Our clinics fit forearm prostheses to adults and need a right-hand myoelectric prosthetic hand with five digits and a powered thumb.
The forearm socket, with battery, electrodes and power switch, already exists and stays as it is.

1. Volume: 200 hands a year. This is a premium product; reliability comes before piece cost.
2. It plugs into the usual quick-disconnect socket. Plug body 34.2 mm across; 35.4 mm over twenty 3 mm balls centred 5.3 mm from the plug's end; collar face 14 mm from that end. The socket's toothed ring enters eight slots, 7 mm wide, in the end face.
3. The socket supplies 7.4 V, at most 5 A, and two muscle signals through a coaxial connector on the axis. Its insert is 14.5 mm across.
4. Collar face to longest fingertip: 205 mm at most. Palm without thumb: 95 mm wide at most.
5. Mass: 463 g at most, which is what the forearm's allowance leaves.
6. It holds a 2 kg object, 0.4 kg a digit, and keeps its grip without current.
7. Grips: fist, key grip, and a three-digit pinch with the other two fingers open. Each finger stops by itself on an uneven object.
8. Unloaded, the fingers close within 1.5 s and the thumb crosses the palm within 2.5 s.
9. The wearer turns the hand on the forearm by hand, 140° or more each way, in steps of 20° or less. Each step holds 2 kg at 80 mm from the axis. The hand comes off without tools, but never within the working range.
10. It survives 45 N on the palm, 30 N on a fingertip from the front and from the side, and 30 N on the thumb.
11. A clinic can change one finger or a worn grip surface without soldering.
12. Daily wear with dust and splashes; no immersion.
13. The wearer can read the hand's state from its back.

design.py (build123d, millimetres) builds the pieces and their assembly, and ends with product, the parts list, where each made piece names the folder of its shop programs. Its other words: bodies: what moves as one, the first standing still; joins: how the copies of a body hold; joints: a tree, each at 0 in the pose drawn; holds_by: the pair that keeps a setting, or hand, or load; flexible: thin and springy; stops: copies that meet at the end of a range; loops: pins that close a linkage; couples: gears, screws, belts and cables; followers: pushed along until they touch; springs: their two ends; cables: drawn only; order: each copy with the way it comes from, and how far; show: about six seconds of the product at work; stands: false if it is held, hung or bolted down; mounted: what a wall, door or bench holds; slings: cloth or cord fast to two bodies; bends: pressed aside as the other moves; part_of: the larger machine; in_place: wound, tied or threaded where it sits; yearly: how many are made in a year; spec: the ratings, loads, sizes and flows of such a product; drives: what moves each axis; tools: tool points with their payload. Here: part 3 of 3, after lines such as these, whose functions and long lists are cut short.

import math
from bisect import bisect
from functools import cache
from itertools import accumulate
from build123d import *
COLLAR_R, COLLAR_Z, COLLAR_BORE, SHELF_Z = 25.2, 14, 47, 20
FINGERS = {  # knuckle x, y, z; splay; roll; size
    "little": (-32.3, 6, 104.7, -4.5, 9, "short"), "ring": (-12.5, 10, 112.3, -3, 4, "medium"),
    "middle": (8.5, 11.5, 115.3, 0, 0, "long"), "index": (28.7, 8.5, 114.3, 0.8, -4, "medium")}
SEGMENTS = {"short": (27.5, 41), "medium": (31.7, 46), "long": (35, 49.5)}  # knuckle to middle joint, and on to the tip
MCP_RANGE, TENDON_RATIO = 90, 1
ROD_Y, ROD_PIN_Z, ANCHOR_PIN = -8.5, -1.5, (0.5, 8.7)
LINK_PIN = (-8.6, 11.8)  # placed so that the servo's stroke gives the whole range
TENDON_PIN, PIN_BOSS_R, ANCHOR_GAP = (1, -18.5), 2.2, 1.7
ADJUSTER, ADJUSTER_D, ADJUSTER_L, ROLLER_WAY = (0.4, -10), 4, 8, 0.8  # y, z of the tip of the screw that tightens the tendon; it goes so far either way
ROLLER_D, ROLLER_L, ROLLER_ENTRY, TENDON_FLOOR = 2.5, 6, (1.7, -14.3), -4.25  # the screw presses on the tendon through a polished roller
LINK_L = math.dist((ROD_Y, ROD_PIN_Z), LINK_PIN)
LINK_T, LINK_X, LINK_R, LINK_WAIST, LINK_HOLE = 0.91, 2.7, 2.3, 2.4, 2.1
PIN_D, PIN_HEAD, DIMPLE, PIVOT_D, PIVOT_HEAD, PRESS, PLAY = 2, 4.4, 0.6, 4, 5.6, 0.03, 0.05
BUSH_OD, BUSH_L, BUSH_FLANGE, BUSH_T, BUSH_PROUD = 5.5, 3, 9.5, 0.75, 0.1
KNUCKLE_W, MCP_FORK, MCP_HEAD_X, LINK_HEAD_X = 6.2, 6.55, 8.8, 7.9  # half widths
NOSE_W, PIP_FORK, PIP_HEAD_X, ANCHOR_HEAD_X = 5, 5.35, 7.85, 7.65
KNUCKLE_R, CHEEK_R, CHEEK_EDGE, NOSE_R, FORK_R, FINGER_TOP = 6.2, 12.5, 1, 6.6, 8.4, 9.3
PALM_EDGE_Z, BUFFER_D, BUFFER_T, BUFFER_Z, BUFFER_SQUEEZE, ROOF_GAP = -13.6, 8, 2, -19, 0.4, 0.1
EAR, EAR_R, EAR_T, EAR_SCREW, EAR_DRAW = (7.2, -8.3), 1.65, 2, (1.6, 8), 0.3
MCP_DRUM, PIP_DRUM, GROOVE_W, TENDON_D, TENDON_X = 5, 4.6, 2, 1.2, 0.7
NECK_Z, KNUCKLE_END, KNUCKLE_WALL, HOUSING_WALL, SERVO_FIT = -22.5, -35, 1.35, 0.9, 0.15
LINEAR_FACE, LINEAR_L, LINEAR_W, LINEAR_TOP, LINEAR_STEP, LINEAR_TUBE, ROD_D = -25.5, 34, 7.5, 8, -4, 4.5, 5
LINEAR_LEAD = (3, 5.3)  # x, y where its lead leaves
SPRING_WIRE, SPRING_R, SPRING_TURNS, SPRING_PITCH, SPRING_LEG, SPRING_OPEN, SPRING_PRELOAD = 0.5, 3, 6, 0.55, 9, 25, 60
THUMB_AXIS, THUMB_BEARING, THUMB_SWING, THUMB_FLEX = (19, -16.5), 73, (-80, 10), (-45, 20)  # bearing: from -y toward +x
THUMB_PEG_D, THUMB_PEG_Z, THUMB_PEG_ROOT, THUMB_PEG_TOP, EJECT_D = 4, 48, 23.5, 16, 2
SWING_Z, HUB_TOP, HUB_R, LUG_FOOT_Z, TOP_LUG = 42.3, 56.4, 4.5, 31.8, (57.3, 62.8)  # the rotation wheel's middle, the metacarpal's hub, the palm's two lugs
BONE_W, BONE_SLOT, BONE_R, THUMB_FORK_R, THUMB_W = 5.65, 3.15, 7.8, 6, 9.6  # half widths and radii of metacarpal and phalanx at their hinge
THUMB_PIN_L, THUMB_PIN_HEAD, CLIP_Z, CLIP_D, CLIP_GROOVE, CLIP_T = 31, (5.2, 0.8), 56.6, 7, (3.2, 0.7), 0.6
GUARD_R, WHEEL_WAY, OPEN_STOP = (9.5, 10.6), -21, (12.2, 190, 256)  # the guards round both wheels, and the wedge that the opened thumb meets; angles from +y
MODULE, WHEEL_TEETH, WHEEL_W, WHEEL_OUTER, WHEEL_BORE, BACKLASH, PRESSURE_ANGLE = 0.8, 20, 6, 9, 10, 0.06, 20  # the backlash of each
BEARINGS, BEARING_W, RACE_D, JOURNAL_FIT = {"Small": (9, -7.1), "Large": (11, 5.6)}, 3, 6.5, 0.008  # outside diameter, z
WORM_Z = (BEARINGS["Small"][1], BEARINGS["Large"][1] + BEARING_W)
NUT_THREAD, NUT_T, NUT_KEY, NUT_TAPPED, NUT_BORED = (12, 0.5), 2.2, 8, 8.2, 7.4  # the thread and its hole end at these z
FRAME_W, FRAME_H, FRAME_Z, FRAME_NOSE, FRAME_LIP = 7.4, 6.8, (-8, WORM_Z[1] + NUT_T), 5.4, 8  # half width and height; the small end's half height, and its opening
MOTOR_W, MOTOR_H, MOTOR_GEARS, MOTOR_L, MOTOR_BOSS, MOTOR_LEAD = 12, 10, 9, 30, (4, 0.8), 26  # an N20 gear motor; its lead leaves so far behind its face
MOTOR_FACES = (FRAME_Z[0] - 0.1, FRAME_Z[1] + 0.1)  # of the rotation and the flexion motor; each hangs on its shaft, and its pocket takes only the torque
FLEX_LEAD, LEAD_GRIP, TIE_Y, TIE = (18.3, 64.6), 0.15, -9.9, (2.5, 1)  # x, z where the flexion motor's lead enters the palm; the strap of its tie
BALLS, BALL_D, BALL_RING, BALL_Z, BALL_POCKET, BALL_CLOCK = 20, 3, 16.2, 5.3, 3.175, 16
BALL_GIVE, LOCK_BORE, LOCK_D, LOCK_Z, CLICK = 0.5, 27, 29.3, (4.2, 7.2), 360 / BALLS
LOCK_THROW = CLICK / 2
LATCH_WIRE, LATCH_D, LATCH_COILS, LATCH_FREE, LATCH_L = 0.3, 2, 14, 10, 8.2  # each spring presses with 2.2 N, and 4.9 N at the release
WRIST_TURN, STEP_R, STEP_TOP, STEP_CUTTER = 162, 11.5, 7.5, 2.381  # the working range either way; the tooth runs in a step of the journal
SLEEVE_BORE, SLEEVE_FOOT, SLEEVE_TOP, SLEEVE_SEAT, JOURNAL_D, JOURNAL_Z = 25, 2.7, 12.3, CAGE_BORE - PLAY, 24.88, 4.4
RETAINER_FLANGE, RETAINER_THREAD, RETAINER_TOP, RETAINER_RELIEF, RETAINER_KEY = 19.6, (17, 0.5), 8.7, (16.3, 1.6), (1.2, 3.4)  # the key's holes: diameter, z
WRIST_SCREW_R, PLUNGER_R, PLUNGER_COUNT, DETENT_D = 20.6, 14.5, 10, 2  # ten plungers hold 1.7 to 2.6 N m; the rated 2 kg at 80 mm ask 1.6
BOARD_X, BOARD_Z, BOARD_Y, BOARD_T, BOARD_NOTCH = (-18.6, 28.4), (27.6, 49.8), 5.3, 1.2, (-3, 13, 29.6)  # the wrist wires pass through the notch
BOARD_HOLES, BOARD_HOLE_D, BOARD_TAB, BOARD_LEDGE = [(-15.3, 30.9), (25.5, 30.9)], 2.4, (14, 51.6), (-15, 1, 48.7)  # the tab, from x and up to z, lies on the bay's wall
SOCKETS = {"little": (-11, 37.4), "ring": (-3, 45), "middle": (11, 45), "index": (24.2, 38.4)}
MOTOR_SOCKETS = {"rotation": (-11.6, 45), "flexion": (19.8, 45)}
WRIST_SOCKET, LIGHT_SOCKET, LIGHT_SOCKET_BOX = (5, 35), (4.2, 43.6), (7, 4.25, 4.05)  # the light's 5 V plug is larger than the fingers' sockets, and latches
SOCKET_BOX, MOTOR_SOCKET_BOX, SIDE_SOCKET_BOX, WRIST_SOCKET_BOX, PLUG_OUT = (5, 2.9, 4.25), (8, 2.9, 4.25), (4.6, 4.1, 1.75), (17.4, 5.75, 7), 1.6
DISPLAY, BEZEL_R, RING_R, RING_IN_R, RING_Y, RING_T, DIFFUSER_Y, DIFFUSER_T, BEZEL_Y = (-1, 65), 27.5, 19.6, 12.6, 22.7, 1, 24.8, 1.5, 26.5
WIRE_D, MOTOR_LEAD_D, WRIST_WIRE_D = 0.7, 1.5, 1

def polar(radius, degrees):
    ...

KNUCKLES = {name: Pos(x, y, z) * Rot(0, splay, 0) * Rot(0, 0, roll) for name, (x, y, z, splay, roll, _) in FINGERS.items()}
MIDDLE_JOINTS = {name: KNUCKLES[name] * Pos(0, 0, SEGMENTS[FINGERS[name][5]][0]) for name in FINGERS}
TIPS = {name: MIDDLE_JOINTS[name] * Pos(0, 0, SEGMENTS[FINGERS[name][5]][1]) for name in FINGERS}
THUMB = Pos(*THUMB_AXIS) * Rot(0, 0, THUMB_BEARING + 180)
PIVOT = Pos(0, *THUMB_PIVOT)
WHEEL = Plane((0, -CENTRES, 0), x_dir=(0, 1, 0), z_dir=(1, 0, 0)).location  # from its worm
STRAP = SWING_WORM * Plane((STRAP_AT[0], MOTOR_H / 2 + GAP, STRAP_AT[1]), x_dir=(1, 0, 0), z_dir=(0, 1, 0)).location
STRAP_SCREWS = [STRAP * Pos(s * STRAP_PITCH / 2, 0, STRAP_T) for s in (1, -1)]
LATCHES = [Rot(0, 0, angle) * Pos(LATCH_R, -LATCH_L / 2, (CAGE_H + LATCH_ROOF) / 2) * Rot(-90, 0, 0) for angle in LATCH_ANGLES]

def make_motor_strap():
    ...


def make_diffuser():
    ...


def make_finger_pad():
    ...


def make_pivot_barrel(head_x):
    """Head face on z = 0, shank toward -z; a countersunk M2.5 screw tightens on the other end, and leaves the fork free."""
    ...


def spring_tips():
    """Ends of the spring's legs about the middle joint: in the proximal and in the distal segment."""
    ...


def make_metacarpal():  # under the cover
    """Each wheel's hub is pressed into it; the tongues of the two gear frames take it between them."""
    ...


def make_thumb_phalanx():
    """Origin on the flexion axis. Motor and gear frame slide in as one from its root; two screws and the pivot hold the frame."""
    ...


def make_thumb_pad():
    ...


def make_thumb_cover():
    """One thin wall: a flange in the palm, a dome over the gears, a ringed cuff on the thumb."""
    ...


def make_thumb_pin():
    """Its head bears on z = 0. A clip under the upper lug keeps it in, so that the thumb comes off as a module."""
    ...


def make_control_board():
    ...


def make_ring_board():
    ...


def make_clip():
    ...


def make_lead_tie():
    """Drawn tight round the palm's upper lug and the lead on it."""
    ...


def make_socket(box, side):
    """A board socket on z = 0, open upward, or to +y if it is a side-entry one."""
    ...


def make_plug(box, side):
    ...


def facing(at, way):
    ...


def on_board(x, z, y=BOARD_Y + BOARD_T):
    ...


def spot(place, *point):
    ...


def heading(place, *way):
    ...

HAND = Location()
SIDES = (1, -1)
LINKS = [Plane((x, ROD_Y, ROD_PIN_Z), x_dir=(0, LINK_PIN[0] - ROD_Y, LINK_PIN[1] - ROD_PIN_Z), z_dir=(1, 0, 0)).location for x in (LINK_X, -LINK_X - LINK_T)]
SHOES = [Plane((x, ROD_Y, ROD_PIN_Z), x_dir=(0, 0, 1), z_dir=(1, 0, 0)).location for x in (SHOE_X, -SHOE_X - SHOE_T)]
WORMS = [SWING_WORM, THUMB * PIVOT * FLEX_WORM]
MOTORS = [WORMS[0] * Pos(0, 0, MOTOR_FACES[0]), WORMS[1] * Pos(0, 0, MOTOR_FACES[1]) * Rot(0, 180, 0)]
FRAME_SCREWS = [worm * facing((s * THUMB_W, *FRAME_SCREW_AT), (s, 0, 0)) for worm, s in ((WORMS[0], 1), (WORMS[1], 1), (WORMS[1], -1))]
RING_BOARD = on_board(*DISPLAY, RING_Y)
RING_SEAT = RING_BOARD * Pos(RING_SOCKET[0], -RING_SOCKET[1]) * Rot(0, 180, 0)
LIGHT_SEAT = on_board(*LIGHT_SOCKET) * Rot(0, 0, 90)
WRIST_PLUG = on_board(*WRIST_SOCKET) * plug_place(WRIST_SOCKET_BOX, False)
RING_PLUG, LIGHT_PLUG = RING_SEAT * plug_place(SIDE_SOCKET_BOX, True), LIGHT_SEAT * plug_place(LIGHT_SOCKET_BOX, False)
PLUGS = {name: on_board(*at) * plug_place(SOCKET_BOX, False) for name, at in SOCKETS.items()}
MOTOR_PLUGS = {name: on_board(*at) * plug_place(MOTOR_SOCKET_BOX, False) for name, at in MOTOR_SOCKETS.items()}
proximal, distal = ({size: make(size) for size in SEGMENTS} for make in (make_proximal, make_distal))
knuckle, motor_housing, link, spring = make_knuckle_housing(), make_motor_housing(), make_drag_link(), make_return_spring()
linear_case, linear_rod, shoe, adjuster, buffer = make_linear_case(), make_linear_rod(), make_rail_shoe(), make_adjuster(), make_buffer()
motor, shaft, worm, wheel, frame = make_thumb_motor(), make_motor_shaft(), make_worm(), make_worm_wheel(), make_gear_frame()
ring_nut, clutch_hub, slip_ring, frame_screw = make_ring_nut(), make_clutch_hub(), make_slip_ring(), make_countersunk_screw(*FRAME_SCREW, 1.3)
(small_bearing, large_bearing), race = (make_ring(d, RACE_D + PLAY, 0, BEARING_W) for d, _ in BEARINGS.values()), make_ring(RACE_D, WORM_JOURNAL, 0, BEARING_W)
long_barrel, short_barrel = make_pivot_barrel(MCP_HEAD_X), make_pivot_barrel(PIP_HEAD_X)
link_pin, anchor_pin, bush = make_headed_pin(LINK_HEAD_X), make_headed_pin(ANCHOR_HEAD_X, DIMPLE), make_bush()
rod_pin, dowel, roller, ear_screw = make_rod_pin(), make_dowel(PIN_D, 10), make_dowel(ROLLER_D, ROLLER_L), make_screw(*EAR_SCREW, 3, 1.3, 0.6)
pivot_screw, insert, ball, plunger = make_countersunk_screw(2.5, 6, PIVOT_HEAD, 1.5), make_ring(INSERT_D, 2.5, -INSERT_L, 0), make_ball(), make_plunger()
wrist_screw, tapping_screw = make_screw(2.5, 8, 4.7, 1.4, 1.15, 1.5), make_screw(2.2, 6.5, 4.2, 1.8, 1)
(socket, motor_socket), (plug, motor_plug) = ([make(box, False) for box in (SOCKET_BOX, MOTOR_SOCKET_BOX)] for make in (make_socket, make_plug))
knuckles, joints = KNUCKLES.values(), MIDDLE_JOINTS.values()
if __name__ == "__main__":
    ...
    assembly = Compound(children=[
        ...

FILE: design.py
        *[k * linear_rod for k in knuckles],  # Servo rod
        *[k * facing((0, ROD_Y, ROD_PIN_Z), (1, 0, 0)) * rod_pin for k in knuckles],  # Rod pin
        *[k * place * shoe for k in knuckles for place in SHOES],  # Rail shoe
        *[k * facing((-5, *TENDON_PIN), (1, 0, 0)) * dowel for k in knuckles],  # Tendon pin
        *[k * facing((0, ADJUSTER[0] + ADJUSTER_L, ADJUSTER[1]), (0, 1, 0)) * adjuster for k in knuckles],  # Tendon adjuster
        *[k * facing((-ROLLER_L / 2, ADJUSTER[0] - ROLLER_D / 2, ADJUSTER[1]), (1, 0, 0)) * roller for k in knuckles],  # Tendon roller
        *[k * facing((0, FINGER_TOP + ROOF_GAP + BUFFER_SQUEEZE - BUFFER_T, BUFFER_Z), (0, -1, 0)) * buffer for k in knuckles],  # Buffer
        *[k * facing((s * EAR[0], EAR[1], KNUCKLE_END - EAR_DRAW - EAR_T), (0, 0, -1)) * ear_screw for k in knuckles for s in SIDES],  # Housing screw
        *[k * place * link for k in knuckles for place in LINKS],  # Drag link
        KNUCKLES["little"] * proximal["short"],  # Short proximal-1
        KNUCKLES["ring"] * proximal["medium"],  # Medium proximal-1
        KNUCKLES["middle"] * proximal["long"],  # Long proximal-1
        KNUCKLES["index"] * proximal["medium"],  # Medium proximal-2
        MIDDLE_JOINTS["little"] * distal["short"],  # Short distal-1
        MIDDLE_JOINTS["ring"] * distal["medium"],  # Medium distal-1
        MIDDLE_JOINTS["middle"] * distal["long"],  # Long distal-1
        MIDDLE_JOINTS["index"] * distal["medium"],  # Medium distal-2
        *[tip * make_finger_pad() for tip in TIPS.values()],  # Finger pad
        *[j * spring for j in joints],  # Return spring
        *[k * facing((LINK_HEAD_X, *LINK_PIN), (1, 0, 0)) * link_pin for k in knuckles],  # Link pin
        *[j * facing((ANCHOR_HEAD_X, *ANCHOR_PIN), (1, 0, 0)) * anchor_pin for j in joints],  # Anchor pin
        *[k * facing((-MCP_HEAD_X, 0, 0), (-1, 0, 0)) * long_barrel for k in knuckles],  # Long barrel
        *[j * facing((-PIP_HEAD_X, 0, 0), (-1, 0, 0)) * short_barrel for j in joints],  # Short barrel
        THUMB * PIVOT * facing((-THUMB_W, 0, 0), (-1, 0, 0)) * make_pivot_barrel(THUMB_W),  # Thumb barrel-1
        *[k * facing((MCP_HEAD_X, 0, 0), (1, 0, 0)) * pivot_screw for k in knuckles],  # Pivot screw
        THUMB * PIVOT * facing((THUMB_W, 0, 0), (1, 0, 0)) * pivot_screw,  # Pivot screw-5
        *[j * facing((PIP_HEAD_X, 0, 0), (1, 0, 0)) * pivot_screw for j in joints],  # Pivot screw
        *[k * facing((s * (KNUCKLE_W + BUSH_PROUD), 0, 0), (s, 0, 0)) * bush for k in knuckles for s in SIDES],  # Bush
        *[j * facing((s * (NOSE_W + BUSH_PROUD), 0, 0), (s, 0, 0)) * bush for j in joints for s in SIDES],  # Bush
        THUMB * Pos(0, 0, HUB_TOP) * bush,  # Bush-17
        THUMB * make_metacarpal(),  # Metacarpal-1
        THUMB * PIVOT * make_thumb_phalanx(),  # Thumb phalanx-1
        THUMB * PIVOT * make_thumb_pad(),  # Thumb pad-1
        HAND * make_thumb_cover(),  # Thumb cover-1
        Pos(*THUMB_AXIS, TOP_LUG[1]) * make_thumb_pin(),  # Thumb pin-1
        THUMB * Pos(0, 0, CLIP_Z) * make_clip(),  # Thumb clip-1
        *[place * motor for place in MOTORS],  # Thumb motor
        *[place * Rot(0, 0, turn) * shaft for place, turn in zip(MOTORS, (-90, 90))],  # Motor shaft
        *[place * frame for place in WORMS],  # Gear frame
        *[place * Rot(0, 0, -90) * worm for place in WORMS],  # Worm
        *[place * Pos(0, 0, BEARINGS["Small"][1]) * small_bearing for place in WORMS],  # Small bearing
        *[place * Pos(0, 0, BEARINGS["Small"][1]) * race for place in WORMS],  # Small inner ring
        *[place * Pos(0, 0, BEARINGS["Large"][1]) * large_bearing for place in WORMS],  # Large bearing
        *[place * Pos(0, 0, BEARINGS["Large"][1]) * race for place in WORMS],  # Large inner ring
        *[place * Pos(0, 0, WORM_Z[1]) * ring_nut for place in WORMS],  # Ring nut
        *[place * WHEEL * wheel for place in WORMS],  # Worm wheel
        *[place * WHEEL * slip_ring for place in WORMS],  # Slip ring
        *[place * WHEEL * clutch_hub for place in WORMS],  # Clutch hub
        *[place * frame_screw for place in FRAME_SCREWS],  # Frame screw
        HAND * make_lead_tie(),  # Lead tie-1
        STRAP * make_motor_strap(),  # Motor strap-1
        *[place * tapping_screw for place in STRAP_SCREWS],  # Tapping screw
        *[on_board(x, z) * tapping_screw for x, z in BOARD_HOLES],  # Tapping screw
        on_board(0, 0, BOARD_Y) * make_control_board(),  # Control board-1
        *[on_board(*at) * socket for at in SOCKETS.values()],  # Socket
        *[place * plug for place in PLUGS.values()],  # Plug
        *[on_board(*at) * motor_socket for at in MOTOR_SOCKETS.values()],  # Motor socket
        *[place * motor_plug for place in MOTOR_PLUGS.values()],  # Motor plug
        on_board(*WRIST_SOCKET) * make_socket(WRIST_SOCKET_BOX, False),  # Wrist socket-1
        WRIST_PLUG * make_plug(WRIST_SOCKET_BOX, False),  # Wrist lead plug-1
        LIGHT_SEAT * make_socket(LIGHT_SOCKET_BOX, False),  # Light socket-1
        LIGHT_PLUG * make_plug(LIGHT_SOCKET_BOX, False),  # Light plug-1
        RING_BOARD * make_ring_board(),  # Ring board-1
        RING_SEAT * make_socket(SIDE_SOCKET_BOX, True),  # Ring socket-1
        RING_PLUG * make_plug(SIDE_SOCKET_BOX, True),  # Ring plug-1
        on_board(*DISPLAY, DIFFUSER_Y) * make_diffuser(),  # Diffuser-1
    ])


# ---------------------------------------------------------------- product
def copies(piece, *numbers):
    return [f"{piece}-{n}" for n in numbers]


def put(names, way=None, travel=30):
    step = {"put": [names] if isinstance(names, str) else names}
    return step | {"from": list(way), "travel": travel} if way else step


def rod_travel(degrees):
    """How far the rod has drawn back when the knuckle has bent so far."""
    _, y, z = (Rot(degrees, 0, 0) * Pos(0, *LINK_PIN)).position
    return round(ROD_PIN_Z - z + math.sqrt(LINK_L ** 2 - (y - ROD_Y) ** 2), 2)


def cord(*stations, d, finish):
    return {"d": d, "finish": finish, "through": [[body, spot(place, *at), heading(place, *way)] for body, place, at, way in stations]}


def lead(*stations, row=(1, 0, 0), colours=("white", "red", "black")):
    """Three wires side by side that turn with the way, so that they meet the plug's row of pins."""
    middle = cord(*stations, d=WIRE_D, finish="")["through"]
    ways, sides = [Vector(way) for *_, way in middle], [Vector(row)]
    for after, way in zip(ways[::-1], ways[-2::-1]):
        sides.insert(0, sides[0] - (after + way) * sides[0].dot(way) / (1 + after.dot(way)))
    return [cord(*((body, HAND, tuple(Vector(at) + side * k * (WIRE_D + 0.05)), way) for (body, at, way), side in zip(middle, sides)), d=WIRE_D, finish=f"{colour} plastic")
            for k, colour in enumerate(colours, -1)]


def into(plug_at, dx=0):
    return "palm", plug_at, (dx, 0, PLUG_OUT), (0, 0, -1)


def via(at, way):
    return "palm", HAND, at, way


def wrap(body, place, centre, radius, sense, *stations):
    """Stations (x, angle) of a cord round a pin or drum; it runs anticlockwise if the sense is 1."""
    return [(body, place, (x, *(c + v for c, v in zip(centre, polar(radius, a)))), (0, *polar(1, a + 90 * sense))) for x, a in stations]


def pivot_steps(place, barrel, screw):
    return [put(barrel, heading(place, -1, 0, 0), 22), put(screw, heading(place, 1, 0, 0), 12)]


def bush_steps(place, first):
    return [put(f"Bush-{first + k}", heading(place, s, 0, 0), 8) for k, s in enumerate(SIDES)]


def drive_steps(n, motor_way):
    """The worm takes its bearings and goes into the frame, greased; the nut is set, and the motor's shaft slid in."""
    up, down = heading(WORMS[n - 1], *UP), heading(WORMS[n - 1], *DOWN)
    small, large = ([f"{size} bearing-{n}", f"{size} inner ring-{n}"] for size in BEARINGS)
    return [{"group": f"worm {n}", "steps": [put(f"Worm-{n}"), put(small, down, 6), put(large, up, 6)]},
            {"group": f"drive {n}", "steps": [put(f"Gear frame-{n}"), put(f"@worm {n}", up, 22), put(f"Ring nut-{n}", up, 6),
                                              put([f"Thumb motor-{n}", f"Motor shaft-{n}"], heading(WORMS[n - 1], *motor_way), 14)]},
            {"group": f"hub {n}", "steps": [put(f"Clutch hub-{n}"), {"put": [f"Slip ring-{n}"], "in_place": "opened"}]}]


UP, DOWN, BACK, FRONT = (0, 0, 1), (0, 0, -1), (0, 1, 0), (0, -1, 0)
SLACK = {"little": [via((-22.6, 14.2, 38.8), (1, 0.3, -0.5)), via((-15.6, 16.6, 37.4), (1, 0, 0))], "ring": [via((-5.3, 16.3, 48.2), (0.45, 0.05, -1))],
         "middle": [via((11.2, 16.8, 49), DOWN)], "index": [via((30.4, 15.4, 48.4), (-0.45, 0.35, -1)), via((26.9, 16.6, 43), (-0.6, 0, -0.8))]}
SERVICE_LOOP = [((0, 20.6, 66.2), (0, -1, 0.1)), ((1.5, 14, 67.2), (0.4, -1, -0.05)), ((7.2, 6.8, 62.4), (0.4, -0.35, -0.85)), ((8.7, 6, 54.5), (0.1, -0.1, -1)),
                ((8.8, 1, 49.6), FRONT), ((8.5, -3.8, 54.5), UP), ((6.5, -1.5, 62), (-0.55, 0.3, 0.75))]  # on the metacarpal: place and way
ROLLER_PATH = [(BACK, ROLLER_ENTRY[0] - ADJUSTER[0] + ROLLER_D / 2), (DOWN, ADJUSTER[1] - ROLLER_ENTRY[1]), (FRONT, 20)]
FINGER = {key: [] for key in ("joins", "joints", "stops", "loops", "couples", "springs", "drives", "cables", "order", "tools")}
FINGER_BODIES = {}
for n, (name, (*_, size)) in enumerate(FINGERS.items(), 1):
    k, j, length = KNUCKLES[name], MIDDLE_JOINTS[name], SEGMENTS[size][0]
    inner, outer = (f"{size.title()} {part}-{1 + (name == 'index')}" for part in ("proximal", "distal"))
    axis, housing = heading(k, 1, 0, 0), f"Knuckle housing-{n}"
    links, shoes, screws, root_bushes = (copies(piece, 2 * n - 1, 2 * n) for piece in ("Drag link", "Rail shoe", "Housing screw", "Bush"))
    nose_bushes = copies("Bush", 7 + 2 * n, 8 + 2 * n)
    FINGER_BODIES |= {f"{name} rod": [f"Servo rod-{n}", f"Rod pin-{n}", *shoes], f"{name} link 1": links[:1], f"{name} link 2": links[1:], f"{name} roller": [f"Tendon roller-{n}"],
                      f"{name} proximal": [inner, f"Link pin-{n}", f"Long barrel-{n}", f"Pivot screw-{n}", f"Return spring-{n}", *nose_bushes],
                      f"{name} distal": [outer, f"Finger pad-{n}", f"Anchor pin-{n}", f"Short barrel-{n}", f"Pivot screw-{5 + n}"]}
    FINGER["joins"] += [[f"Rod pin-{n}", f"Servo rod-{n}", "glue"],  # retaining compound, so that the links turn on the pin and the pin not in the aluminium
                        *([f"Rod pin-{n}", piece, "press"] for piece in shoes), [f"Tendon pin-{n}", housing, "press"], [f"Link pin-{n}", inner, "press"],
                        [f"Anchor pin-{n}", outer, "press"], [f"Finger pad-{n}", outer, "snap"], [f"Buffer-{n}", housing, "glue"],
                        *([b, housing, "press"] for b in root_bushes), *([b, inner, "press"] for b in nose_bushes)]
    FINGER["joints"] += [
        {"name": f"{name} actuator", "type": "slide", "on": "palm", "moves": f"{name} rod", "at": spot(k, 0, ROD_Y, ROD_PIN_Z), "axis": heading(k, *DOWN), "range": [0, rod_travel(MCP_RANGE)]},
        {"name": f"{name} knuckle", "type": "hinge", "on": "palm", "moves": f"{name} proximal", "at": spot(k, 0, 0, 0), "axis": axis, "range": [0, MCP_RANGE]},
        {"name": f"{name} middle joint", "type": "hinge", "on": f"{name} proximal", "moves": f"{name} distal", "at": spot(j, 0, 0, 0), "axis": axis, "range": [0, MCP_RANGE * TENDON_RATIO]},
        {"name": f"{name} roller", "type": "slide", "on": "palm", "moves": f"{name} roller", "at": spot(k, 0, ADJUSTER[0] - ROLLER_D / 2, ADJUSTER[1]), "axis": heading(k, *FRONT),
         "range": [0, ROLLER_WAY], "holds_by": "load"},  # the tendon keeps it against the adjuster
        *({"name": f"{name} link {i}", "type": "hinge", "on": f"{name} rod", "moves": f"{name} link {i}", "at": spot(k * place, 0, 0, LINK_T / 2), "axis": axis} for i, place in enumerate(LINKS, 1))]
    FINGER["stops"] += [{"joint": f"{name} roller", "at": at, "between": [f"Tendon roller-{n}", piece]} for at, piece in ((0, f"Tendon adjuster-{n}"), (ROLLER_WAY, housing))]
    FINGER["loops"] += [{"between": [f"{name} link {i}", f"{name} proximal"], "at": spot(k * place, LINK_L, 0, LINK_T / 2), "axis": axis} for i, place in enumerate(LINKS, 1)]
    FINGER["couples"].append({"follows": f"{name} middle joint", "drive": f"{name} knuckle", "ratio": TENDON_RATIO, "cable": True})  # 1.07 at first, 1 in the fist
    FINGER["springs"].append({"copy": f"Return spring-{n}", "from": [f"{name} proximal", spot(j, *spring_tips()[0])], "to": [f"{name} distal", spot(j, *spring_tips()[1])]})
    # 70 N give the longest finger 5.3 N at its pad when it is straight, and 13 N in a fist; the servo's clutch lets a harder knock through
    FINGER["drives"].append({"joint": f"{name} actuator", "by": [f"Linear servo-{n}", f"Servo rod-{n}"], "rated": 70, "peak": 100, "speed": 15})
    over, under, bight = MCP_DRUM + TENDON_D / 2 + 0.05, PIP_DRUM + TENDON_D / 2 + 0.05, (PIN_D + TENDON_D) / 2
    cross = math.degrees(math.asin((over + under) / length))  # the tendon crosses from the back of one drum to the front of the next
    # The tendon is an endless loop without a splice: fine polyethylene line, wound twelve times round two pegs, stretched and served like a bowstring.
    # It is drawn through the segment, and each pin goes through one bight. The adjuster's roller bends it aside, and so takes up or lets out 0.9 mm.
    for s in SIDES:
        x = s * TENDON_X
        FINGER["cables"].append(cord(
            *wrap("palm", k, TENDON_PIN, bight, s, (0, -90), (x / 2, 100 * s - 90)), ("palm", k, (x, ADJUSTER[0] - ROLLER_D - TENDON_D / 2 - 0.05, ADJUSTER[1]), UP),
            *wrap("palm", k, (0, 0), over, 1, (x, -40)), *wrap(f"{name} proximal", k, (0, 0), over, 1, (x, cross)), *wrap(f"{name} proximal", j, (0, 0), under, -1, (x, 180 + cross)),
            *wrap(f"{name} distal", j, (0, 0), under, -1, (x, 140 - 15 * s)), *wrap(f"{name} distal", j, ANCHOR_PIN, bight, s, (x / 2, 65 - 85 * s), (0, 80)), d=TENDON_D, finish="dark grey plastic"))
    FINGER["cables"] += lead(("palm", k, (*LINEAR_LEAD, LINEAR_FACE - LINEAR_L), DOWN), *SLACK[name], into(PLUGS[name]))
    FINGER["order"] += [
        {"group": f"{name} segment", "steps": [put(inner), *bush_steps(j, 7 + 2 * n), put(f"Return spring-{n}", heading(k, *UP), 20)]},
        {"group": f"{name} crosshead", "steps": [put([f"Linear servo-{n}", f"Servo rod-{n}"]), put(f"Rod pin-{n}", axis, 12),
                                                 *(put(piece, heading(k, s, 0, 0), 6) for pair in (links, shoes) for piece, s in zip(pair, SIDES))]},
        {"group": f"{name} finger", "steps": [
            put(housing), *bush_steps(k, 2 * n - 1),
            {"put": [f"Tendon roller-{n}"], "path": [[far * v for v in heading(k, *way)] for way, far in ROLLER_PATH]}, put(f"Tendon pin-{n}", axis, 16),
            put(f"@{name} crosshead", heading(k, *DOWN), 55), put(f"Motor housing-{n}", heading(k, *DOWN), 32), put(screws, heading(k, *DOWN), 32),
            put(f"@{name} segment", heading(k, *UP), 30), *pivot_steps(k, f"Long barrel-{n}", f"Pivot screw-{n}"), put(f"Link pin-{n}", axis, 20),
            put(outer, heading(k, 0, *polar(1, 90 - SPRING_OPEN)), 25), *pivot_steps(j, f"Short barrel-{n}", f"Pivot screw-{5 + n}"), put(f"Anchor pin-{n}", axis, 20),
            put([f"Tendon adjuster-{n}", f"Buffer-{n}"], heading(k, *BACK), 12), put(f"Finger pad-{n}", heading(k, *FRONT), 15)]}]
    FINGER["tools"].append({"on": f"Finger pad-{n}", "at": spot(TIPS[name], 0, -9, -11), "payload_kg": 0.4})

PRINTED = {"material": "PA12", "finish": "#38383b plastic"}
PAD = {"material": "silicone", "finish": "#85858a rubber"}
TURNED = {"material": "stainless steel 303", "finish": "stainless steel"}
ANODISED = {"material": "aluminium 7075-T6", "finish": "#202022 anodised"}
MADE = {**dict.fromkeys(["Palm plate", "Back plate", "Knuckle housing", "Motor housing", "Metacarpal", "Thumb phalanx",
                         *(f"{size.title()} {part}" for size in SEGMENTS for part in ("proximal", "distal"))], PRINTED),
        **dict.fromkeys(["Finger pad", "Thumb pad"], PAD), "Palm pad": {"material": "rubber NBR", "finish": "#6f6f73 rubber"},
        "Thumb cover": {"material": "rubber CR", "finish": "#2b2b2d rubber"},  # a soft compound, Shore A 20; a wear part
        **dict.fromkeys(["Link pin", "Anchor pin", "Rod pin", "Long barrel", "Short barrel", "Thumb barrel", "Thumb pin", "Ring nut"], TURNED),
        **dict.fromkeys(["Drag link", "Rail shoe", "Wrist sleeve", "Wrist retainer"], {"material": "phosphor bronze", "finish": "black oxide"}),
        "Clutch hub": {"material": "phosphor bronze", "finish": "bronze"}, "Gear frame": {"material": "aluminium 7075-T6", "finish": "aluminium"},
        "Motor strap": {"material": "stainless steel 304", "finish": "stainless steel"},
        **dict.fromkeys(["Lock ring", "Worm"], {"material": "stainless steel 420", "finish": "stainless steel"}),
        **dict.fromkeys(["Wrist body", "Wrist crown", "Ball cage"], ANODISED),
        "Return spring": {"material": "stainless spring steel 301", "finish": "stainless steel", "flexible": True}, "Diffuser": {"material": "acrylic", "finish": "clear"},
        "Latch spring": {"material": "stainless spring steel 301", "finish": "stainless steel"},
        "Control board": {"material": "FR4", "finish": "green plastic"}, "Ring board": {"material": "FR4", "finish": "black plastic"}}
for piece, male, (d, pitch), z in (("Wrist retainer", True, RETAINER_THREAD, (RETAINER_TOP, JOURNAL_Z + RETAINER_RELIEF[1])), ("Wrist body", False, RETAINER_THREAD, (JOURNAL_Z, RETAINER_TOP + 1)),
                                   ("Ring nut", True, NUT_THREAD, (0, NUT_T)), ("Gear frame", False, NUT_THREAD, (FRAME_Z[1], NUT_TAPPED))):
    MADE[piece] = MADE[piece] | {"threads": [{"male": male, "d": d, "pitch": pitch, "from": [0, 0, z[0]], "to": [0, 0, z[1]]}]}
LINEAR = ("micro linear servo actuator 7.4 V, 70 N rated, 100 N peak, 15 mm/s, stroke 20, metal gears, self-locking lead screw, overload clutch at 150 N, "
          "reports position and current on its data wire, 0.7 A")
MOTOR = "N20 gear motor 6 V, high power, metal gears 210:1, 160 rpm, with magnetic encoder board and lead, limited to 0.9 A"
BALL_BEARINGS = {"Small": "deep groove ball bearing MR95, 5 x 9 x 3, stainless", "Large": "deep groove ball bearing 618/5, open, 5 x 11 x 3, stainless"}
CONNECTOR = {"material": "PA6", "finish": "white plastic"}
THUMB_X = heading(THUMB, 1, 0, 0)
THUMB_AXES = ("rotation", "flexion")
DRIVE_CASE = ("Thumb motor", "Gear frame", "Small bearing", "Large bearing", "Ring nut")
PLUG_PAIRS = [("Ring plug-1", "Ring socket-1"), ("Wrist lead plug-1", "Wrist socket-1"), ("Light plug-1", "Light socket-1"),
              *((f"Plug-{n}", f"Socket-{n}") for n in range(1, len(SOCKETS) + 1)), *((f"Motor plug-{n}", f"Motor socket-{n}") for n in (1, 2))]
BOARD_PLUGS, BOARD_SOCKETS = (list(pieces) for pieces in zip(*PLUG_PAIRS[1:]))


def grip(fingers, **more):
    return {f"{name} actuator": rod_travel(degrees) for name, degrees in zip(FINGERS, fingers)} | {key.replace("_", " "): value for key, value in more.items()}


product = {
    "name": "Myoelectric prosthetic hand",
    "yearly": 200,
    "pieces": {piece: {"folder": piece.lower().replace(" ", "_"), **words} for piece, words in MADE.items()} | {
        "Linear servo": {"bought": LINEAR, "material": "aluminium", "finish": "black paint", "grams": 20},
        "Servo rod": {"bought": LINEAR, "material": "aluminium", "finish": "#58585c anodised", "grams": 3},
        "Thumb motor": {"bought": MOTOR, "material": "steel", "finish": "zinc steel", "grams": 11},
        "Motor shaft": {"bought": MOTOR, "material": "steel", "finish": "steel", "grams": 1},
        # The shop's hob cuts no throat, so the wheel comes from a gear maker
        "Worm wheel": {"bought": "worm wheel, module 0.8, 20 teeth, right hand, throated for a 9.2 mm worm, phosphor bronze, bore 10 H7, 6 wide", "material": "phosphor bronze", "finish": "bronze", "grams": 6.5},
        "Slip ring": {"bought": "tolerance ring 10 x 5, shaft type, stainless, slips at 1.7 N m", "material": "stainless spring steel 301", "finish": "stainless steel", "grams": 0.3, "flexible": True},
        **{f"{size} {part}": {"bought": name, "material": "stainless steel 420", "finish": "stainless steel", "grams": grams}
           for (size, name), outer in zip(BALL_BEARINGS.items(), (0.4, 0.9)) for part, grams in (("bearing", outer), ("inner ring", 0.2))},
        "Lead tie": {"bought": "cable tie 2.5 x 100, nylon, 80 N", "material": "PA6", "finish": "black plastic", "grams": 0.2, "flexible": True},
        "Bush": {"bought": "flanged plain bush 4 x 5.5 x 3, flange 9.5, plastic", "material": "filled pa6 with solid lubricant", "finish": "dark grey plastic", "grams": 0.1},
        "Ball plunger": {"bought": "ball plunger M4 x 9, slot, stainless, heavy spring, 12 to 18 N", "material": "stainless steel 303", "finish": "stainless steel", "grams": 0.7,
                         "threads": [{"male": True, "d": 4, "pitch": 0.7, "from": [0, 0, 9], "to": [0, 0, 0]}]},
        "Tendon adjuster": {"bought": "thread-forming set screw M4 x 8, hex socket, flat point, stainless", "material": "stainless steel 304", "finish": "stainless steel", "grams": 0.4,
                            "threads": [{"male": True, "d": ADJUSTER_D, "pitch": -0.7, "from": [0, 0, 0], "to": [0, 0, -ADJUSTER_L]}]},  # the nylon that it displaces keeps it set
        "Coaxial socket": {"bought": "coaxial connector socket for prosthetic wrists, 6 contacts, 5 A", "material": "PA6", "finish": "black plastic", "grams": 4},
        "Socket": {"bought": "JST SH socket BM03B, 3 pins, top entry, 1 A", **CONNECTOR, "grams": 0.1},
        "Plug": {"bought": "JST SH plug SHR-03V, 3 pins, keyed, 1 A", **CONNECTOR, "grams": 0.1},
        "Motor socket": {"bought": "JST SH socket BM06B, 6 pins, top entry, 1 A", **CONNECTOR, "grams": 0.2},
        "Motor plug": {"bought": "JST SH plug SHR-06V, 6 pins, keyed, 1 A", **CONNECTOR, "grams": 0.1},
        "Light socket": {"bought": "JST GH socket BM03B, 3 pins, top entry, 1 A", **CONNECTOR, "grams": 0.2},
        "Light plug": {"bought": "JST GH plug GHR-03V, 3 pins, keyed, with latch, 1 A", **CONNECTOR, "grams": 0.1},
        "Ring socket": {"bought": "Hirose DF52 socket, 3 pins, side entry, 2 A", **CONNECTOR, "grams": 0.1},
        "Ring plug": {"bought": "Hirose DF52 plug, 3 pins, keyed, 2 A", **CONNECTOR, "grams": 0.1},
        "Wrist socket": {"bought": "JST XH socket B6B, 6 pins, top entry, 3 A a pin", **CONNECTOR, "grams": 0.7},
        "Wrist lead plug": {"bought": "JST XH plug XHP-6, 6 pins, keyed, 3 A a pin", **CONNECTOR, "grams": 0.5},
        "Lock ball": {"bought": "BALL 3", "finish": "stainless steel"}, "Insert": {"bought": "INSERT M2.5x4"},
        "Buffer": {"bought": "FOOT 8x2"},
        "Tendon pin": {"bought": "ISO2338 2x10", "finish": "stainless steel"}, "Tendon roller": {"bought": "ISO2338 2.5x6", "finish": "stainless steel"},
        # All machine screws, the plungers and the wrist's retainer go in with thread lock; the back plate's screws have a nylon patch, as they are turned often
        "Pivot screw": {"bought": "ISO10642 M2.5x6", "finish": "stainless steel"}, "Frame screw": {"bought": "ISO10642 M2x5", "finish": "stainless steel"},
        "Back screw": {"bought": "ISO4762 M2.5x14", "finish": "stainless steel"}, "Side screw": {"bought": "ISO4762 M2.5x6", "finish": "stainless steel"},
        "Thumb clip": {"bought": "DIN6799 3.2", "finish": "stainless steel"},
        "Wrist screw": {"bought": "ISO7380 M2.5x8", "finish": "blackened steel"}, "Tapping screw": {"bought": "TAPPING 2.2x6.5"}, "Housing screw": {"bought": "TAPPING 1.6x8"}},

    "bodies": {
        "cage": ["Ball cage-1", "Wrist sleeve-1", "Wrist crown-1", *copies("Latch spring", 1, 2), *copies("Lock ball", *range(1, BALLS + 1))],
        "lock ring": ["Lock ring-1"],
        "palm": ["Palm plate-1", "Back plate-1", "Palm pad-1", "Thumb cover-1", "Wrist body-1", "Wrist retainer-1", "Coaxial socket-1", "Thumb pin-1", "Thumb clip-1", "Motor strap-1", "Lead tie-1",
                 *(f"{piece}-1" for piece in (*DRIVE_CASE, "Frame screw")), "Control board-1", "Ring board-1", "Diffuser-1", *(piece for pair in PLUG_PAIRS for piece in pair),
                 *(f"{piece}-{n + 1}" for piece, count in {"Ball plunger": PLUNGER_COUNT, "Wrist screw": 4, "Insert": 9, "Back screw": 3, "Side screw": 2, "Knuckle housing": 4, "Motor housing": 4, "Housing screw": 8,
                                                           "Linear servo": 4, "Tendon pin": 4, "Tendon adjuster": 4, "Buffer": 4, "Bush": 8, "Tapping screw": 4}.items()
                   for n in range(count))],
        **FINGER_BODIES,
        "metacarpal": ["Metacarpal-1", *copies("Worm wheel", 1, 2), *copies("Slip ring", 1, 2), *copies("Clutch hub", 1, 2), "Bush-17"],
        "thumb": ["Thumb phalanx-1", "Thumb pad-1", "Thumb barrel-1", "Pivot screw-5", *(f"{piece}-2" for piece in DRIVE_CASE), *copies("Frame screw", 2, 3)],
        **{f"{name} worm": [f"{piece}-{n}" for piece in ("Motor shaft", "Worm", "Small inner ring", "Large inner ring")] for n, name in enumerate(THUMB_AXES, 1)}},
    "joins": [
        *FINGER["joins"], ["Coaxial socket-1", "Wrist body-1", "press"],
        *([piece, "Ball cage-1", "glue"] for piece in ("Wrist sleeve-1", "Wrist crown-1")),  # retaining compound; the key takes the torque, and each bears on the cage with a shoulder
        ["Bush-17", "Metacarpal-1", "press"], *([f"Clutch hub-{n}", "Metacarpal-1", "press"] for n in (1, 2)), ["Lead tie-1", "Palm plate-1", "tie"],
        *([f"{a}-{n}", f"{b}-{n}", "press"] for n in (1, 2) for a, b in (("Slip ring", "Clutch hub"), ("Slip ring", "Worm wheel"), ("Small inner ring", "Worm"), ("Large inner ring", "Worm"))),
        *([i, "Palm plate-1", "press"] for i in copies("Insert", *range(1, 10))),  # knurled and heat-set
        ["Thumb pad-1", "Thumb phalanx-1", "snap"], ["Palm pad-1", "Palm plate-1", "glue"],
        ["Thumb cover-1", "Palm plate-1", "glue"],  # contact cement on primed nylon, under the flange and under the end of the cuff; solvent frees it when the cover is renewed
        ["Diffuser-1", "Back plate-1", "glue"], ["Ring board-1", "Back plate-1", "glue"],  # transfer tape, which lets go in warm air
        ["Ring socket-1", "Ring board-1", "solder"], *([s, "Control board-1", "solder"] for s in BOARD_SOCKETS),
        *([*pair, "press"] for pair in PLUG_PAIRS)],  # the plugs hold by their makers' friction locks, and pull out by hand
    "joints": [
        {"name": "wrist", "type": "hinge", "on": "cage", "moves": "palm", "at": [0, 0, BALL_Z], "axis": UP, "range": [-WRIST_TURN - CLICK, WRIST_TURN],
         "holds_by": ["Ball plunger-1", "Wrist sleeve-1"]},  # all ten catch at once
        {"name": "wrist lock", "type": "hinge", "on": "cage", "moves": "lock ring", "at": [0, 0, BALL_Z], "axis": UP, "range": [-LOCK_THROW, 0]},
        *FINGER["joints"],
        {"name": "thumb rotation", "type": "hinge", "on": "palm", "moves": "metacarpal", "at": [*THUMB_AXIS, (SWING_Z + HUB_TOP) / 2], "axis": UP, "range": THUMB_SWING},
        {"name": "thumb flexion", "type": "hinge", "on": "metacarpal", "moves": "thumb", "at": spot(THUMB * PIVOT, 0, 0, 0), "axis": THUMB_X, "range": THUMB_FLEX},
        *({"name": f"{name} worm", "type": "hinge", "on": body, "moves": f"{name} worm", "at": spot(place, 0, 0, 0), "axis": heading(place, *UP)}
          for name, body, place in zip(THUMB_AXES, ("palm", "thumb"), WORMS))],
    "stops": [*FINGER["stops"], *({"joint": "wrist lock", "at": end, "between": ["Lock ring-1", "Wrist sleeve-1"]} for end in (-LOCK_THROW, 0))],
    "followers": [{"joint": "wrist lock", "between": ["Lock ring-1", "Wrist body-1"], "toward": 1}],
    "loops": FINGER["loops"],
    "couples": [*FINGER["couples"], *({"follows": f"{name} worm", "drive": f"thumb {name}", "ratio": WHEEL_TEETH, "between": [f"Worm-{n}", f"Worm wheel-{n}"]}
                                      for n, name in enumerate(THUMB_AXES, 1))],
    "springs": [*FINGER["springs"], *({"copy": f"Latch spring-{n}", "from": ["cage", spot(place, 0, 0, 0)], "to": ["lock ring", spot(place, 0, 0, LATCH_L)]} for n, place in enumerate(LATCHES, 1))],
    # The cover's fold pays out, and then the wall stretches to twice its length at most; that costs the swing 0.12 to 0.24 N m and the flexion 0.1, and the worms hold it without current
    "slings": [["Thumb cover-1", "palm", "thumb"]],
    "bends": [["Thumb cover-1", "Metacarpal-1"]],  # the guards on the thumb's root push the soft dome along as it swings
    # A thumb motor gives 0.056 N m rated and 0.168 at its current limit. The thread passes on 45 % of that running and 31 % from rest;
    # with the ball bearings and the hub's friction on its pin, 42 % and 29 % reach the joint: 0.47 and 0.97 N m.
    "drives": [*FINGER["drives"], *({"joint": f"thumb {name}", "by": [f"Thumb motor-{n}", f"Motor shaft-{n}"], "rated": 0.46, "peak": 0.95, "speed": 48} for n, name in enumerate(THUMB_AXES, 1))],
    "tools": [*FINGER["tools"], {"on": "Thumb pad-1", "at": spot(THUMB * PIVOT, 0, 11, THUMB_PEG_Z), "payload_kg": 0.4}],
    # Rails. VBAT: 7.4 V from the protected cells and the power switch in the forearm socket, through the coaxial socket and the wrist wires (two each way) to J1 and the 5 A fuse F1.
    #   VM, behind the fuse, feeds all six drives without a converter; they take 4 A if all stall. +5V: 0.3 A from the step-down converter U3 for the controller U1, the encoders and the light ring.
    # Each finger servo has its driver inside, and three wires (data, VM, return; 1 A) with a resettable fuse of its own: little J2 F2, ring J3 F3, middle J5 F5, index J6 F6.
    #   It reports its position and current on its own data wire, so each finger stops by itself on the object.
    # The bridges of U2 drive the thumb's motors, pulsed to 6 V and limited to 0.9 A by their shunts, which U1 reads: rotation J7, flexion J8 (six cores: motor, +5V, encoder, return).
    #   The encoders are zeroed on the thumb's stops, and again after a knock has slipped a wheel.
    # The two muscle signals come through J1 to the controller, and fall to rest without an electrode; the light ring hangs on J4 (data, +5V, return), whose plug fits no other socket.
    # There are no brakes: lead screws and worms hold a grip without current. The socket's switch is the stop, and cuts VBAT.
    "cables": [
        *FINGER["cables"],
        cord(("palm", WORMS[0], (0, MOTOR_H / 2, MOTOR_FACES[0] - MOTOR_LEAD), (0, 0.35, -1)), via((-20.4, 6, 42), BACK), via((-20.2, 12.5, 42), BACK), via((-15.8, 17.2, 43.3), (1, 0, 0.35)),
             into(MOTOR_PLUGS["rotation"]), d=MOTOR_LEAD_D, finish="black plastic"),
        # Ribs in the phalanx and a tie on the palm's lug grip this lead; between them it hangs in a loop beside the metacarpal, which pays out as the thumb moves
        cord(("thumb", WORMS[1], (0, -MOTOR_H / 2, MOTOR_FACES[1] + MOTOR_LEAD), (0, -0.3, -1)), *(("thumb", WORMS[1], (0, -6.05, z), DOWN) for z in (30, 19)),
             *(("metacarpal", THUMB, at, way) for at, way in SERVICE_LOOP), via((FLEX_LEAD[0], THUMB_AXIS[1], FLEX_LEAD[1]), BACK),
             *(via((FLEX_LEAD[0], y, TOP_LUG[1] + MOTOR_LEAD_D / 2), BACK) for y in (TIE_Y, 9)),
             via((FLEX_LEAD[0], 16.2, 57), DOWN), via((19.3, 17.3, 49.8), DOWN), into(MOTOR_PLUGS["flexion"]), d=MOTOR_LEAD_D, finish="black plastic"),
        *lead(("palm", RING_PLUG, (0, 0, PLUG_OUT), UP), via((0.5, 20, 40), (-0.7, -0.05, -0.7)), via((-6, 19.8, 35.5), (-1, 0, 0)), via((-9.5, 19.4, 39), UP), via((-2, 18.2, 42.6), (1, -0.1, 0.15)),
              into(LIGHT_PLUG), row=(0, 0, 1), colours=("green", "orange", "black")),  # this loop lets the back plate be lifted and unplugged
        *(cord(via((1.2 * k - 3, -1, SHELF_Z), UP), via((2.1 * k - 1.5, 7, 28.6), (0.15, 1, 0.1)), via((2.5 * k - 1.25, 15.3, 29), BACK), into(WRIST_PLUG, 2.5 * k - 6.25), d=WRIST_WIRE_D, finish=f"{colour} plastic")
          for k, colour in enumerate(("red", "red", "yellow", "blue", "black", "black")))],
    "order": [
        {"group": "balls", "steps": [put("Ball cage-1"), put(copies("Lock ball", *range(1, BALLS + 1)), UP, 8)]},
        {"group": "cage", "steps": [put("Wrist sleeve-1"), put(copies("Latch spring", 1, 2), DOWN, 10), put("Lock ring-1", DOWN, 10), put("@balls", DOWN, 10), put("Wrist crown-1", DOWN, 8)]},
        {"group": "wrist", "steps": [put("Wrist body-1"), put("@cage", DOWN, 15), put("Wrist retainer-1", DOWN, 10),
                                     put(copies("Ball plunger", *range(1, PLUNGER_COUNT + 1)), UP, 14), put("Coaxial socket-1", UP, 18)]},
        *FINGER["order"], *drive_steps(1, DOWN), *drive_steps(2, UP),
        {"group": "phalanx", "steps": [put("Thumb phalanx-1"), put("@drive 2", heading(WORMS[1], *DOWN), 55), *(put(f"Frame screw-{n}", heading(THUMB, s, 0, 0), 8) for n, s in zip((2, 3), SIDES))]},
        {"group": "thumb", "steps": [
            put("Metacarpal-1"), put("@hub 1", DOWN, 14), put("Worm wheel-1", DOWN, 14), put("Worm wheel-2", heading(THUMB, 0, *polar(1, WHEEL_WAY)), 22), put("@hub 2", heading(THUMB, -1, 0, 0), 16),
            put("Bush-17", UP, 12), put("@phalanx", heading(WORMS[1], *BACK), 25), *pivot_steps(THUMB, "Thumb barrel-1", "Pivot screw-5")]},
        {"group": "controller", "steps": [put("Control board-1"), put(BOARD_SOCKETS, BACK, 10)]},
        {"group": "light", "steps": [put("Ring board-1"), put("Ring socket-1", FRONT, 8)]},
        {"group": "back", "steps": [put("Back plate-1"), put("@light", BACK, 12), {"put": ["Ring plug-1"], "path": [[0, 0, -3.5], [0, -20, 0]]}, put("Diffuser-1", BACK, 8)]},
        put("Palm plate-1"), put(copies("Insert", 1, 2, 3, 4), DOWN, 15), put(copies("Insert", 5, 6, 7, 8, 9), BACK, 10),
        put("@drive 1", BACK, 40), put("Frame screw-1", DOWN, 25), put("Motor strap-1", BACK, 25), put(copies("Tapping screw", 1, 2), BACK, 25),
        put("@thumb", FRONT, 30), put("Thumb pin-1", UP, 70), put("Thumb clip-1", THUMB_X, 12), {"put": ["Lead tie-1"], "in_place": "tied"},
        put("@wrist", DOWN, 15), put(copies("Wrist screw", 1, 2, 3, 4), DOWN, 28), put("@controller", BACK, 25), put(copies("Tapping screw", 3, 4), BACK, 20),
        *(put(f"@{name} finger", heading(KNUCKLES[name], *BACK), 40) for name in ("middle", "ring", "index", "little")),
        put(BOARD_PLUGS, BACK, 15), put("@back", BACK, 25), put([*copies("Back screw", 1, 2, 3), *copies("Side screw", 1, 2)], BACK, 22),
        put("Palm pad-1", FRONT, 20), {"put": ["Thumb cover-1"], "in_place": "opened"}, put("Thumb pad-1", heading(THUMB, *FRONT), 12)],  # the cover is stretched over the thumb
    "show": [
        {"move": grip((0, 0, 0, 0), thumb_rotation=-78, thumb_flexion=-25, wrist=0), "seconds": 1.7},
        {"move": grip((0, 0, 51.5, 52.5), thumb_flexion=-10, wrist=0), "seconds": 0.9},
        {"move": grip((0, 0, 0, 0), thumb_rotation=0, thumb_flexion=-20, wrist=36), "seconds": 1.7},
        {"move": grip((80, 80, 80, 60), thumb_flexion=13, wrist=36), "seconds": 1.3},
        {"move": grip((0, 0, 0, 0), thumb_flexion=0, wrist=0), "seconds": 1.3}],
    "stands": False, "mounted": ["Ball cage-1", "Wrist crown-1"], "part_of": "forearm prosthesis",  # its socket, with the balls' groove and the crown's toothed ring
    "spec": {"grams": 463, "volts": 7.4,
             "loads": [{"on": "Palm pad-1", "newtons": 45, "way": BACK},
                       *({"on": "Long distal-1", "newtons": 30, "way": way, "at": spot(TIPS["middle"], 0, -3, -11)} for way in (BACK, (1, 0, 0))),
                       {"on": "Thumb phalanx-1", "newtons": 30, "way": heading(THUMB, *BACK), "at": spot(THUMB * PIVOT, 0, 22, THUMB_PEG_Z - 6)}]},
}
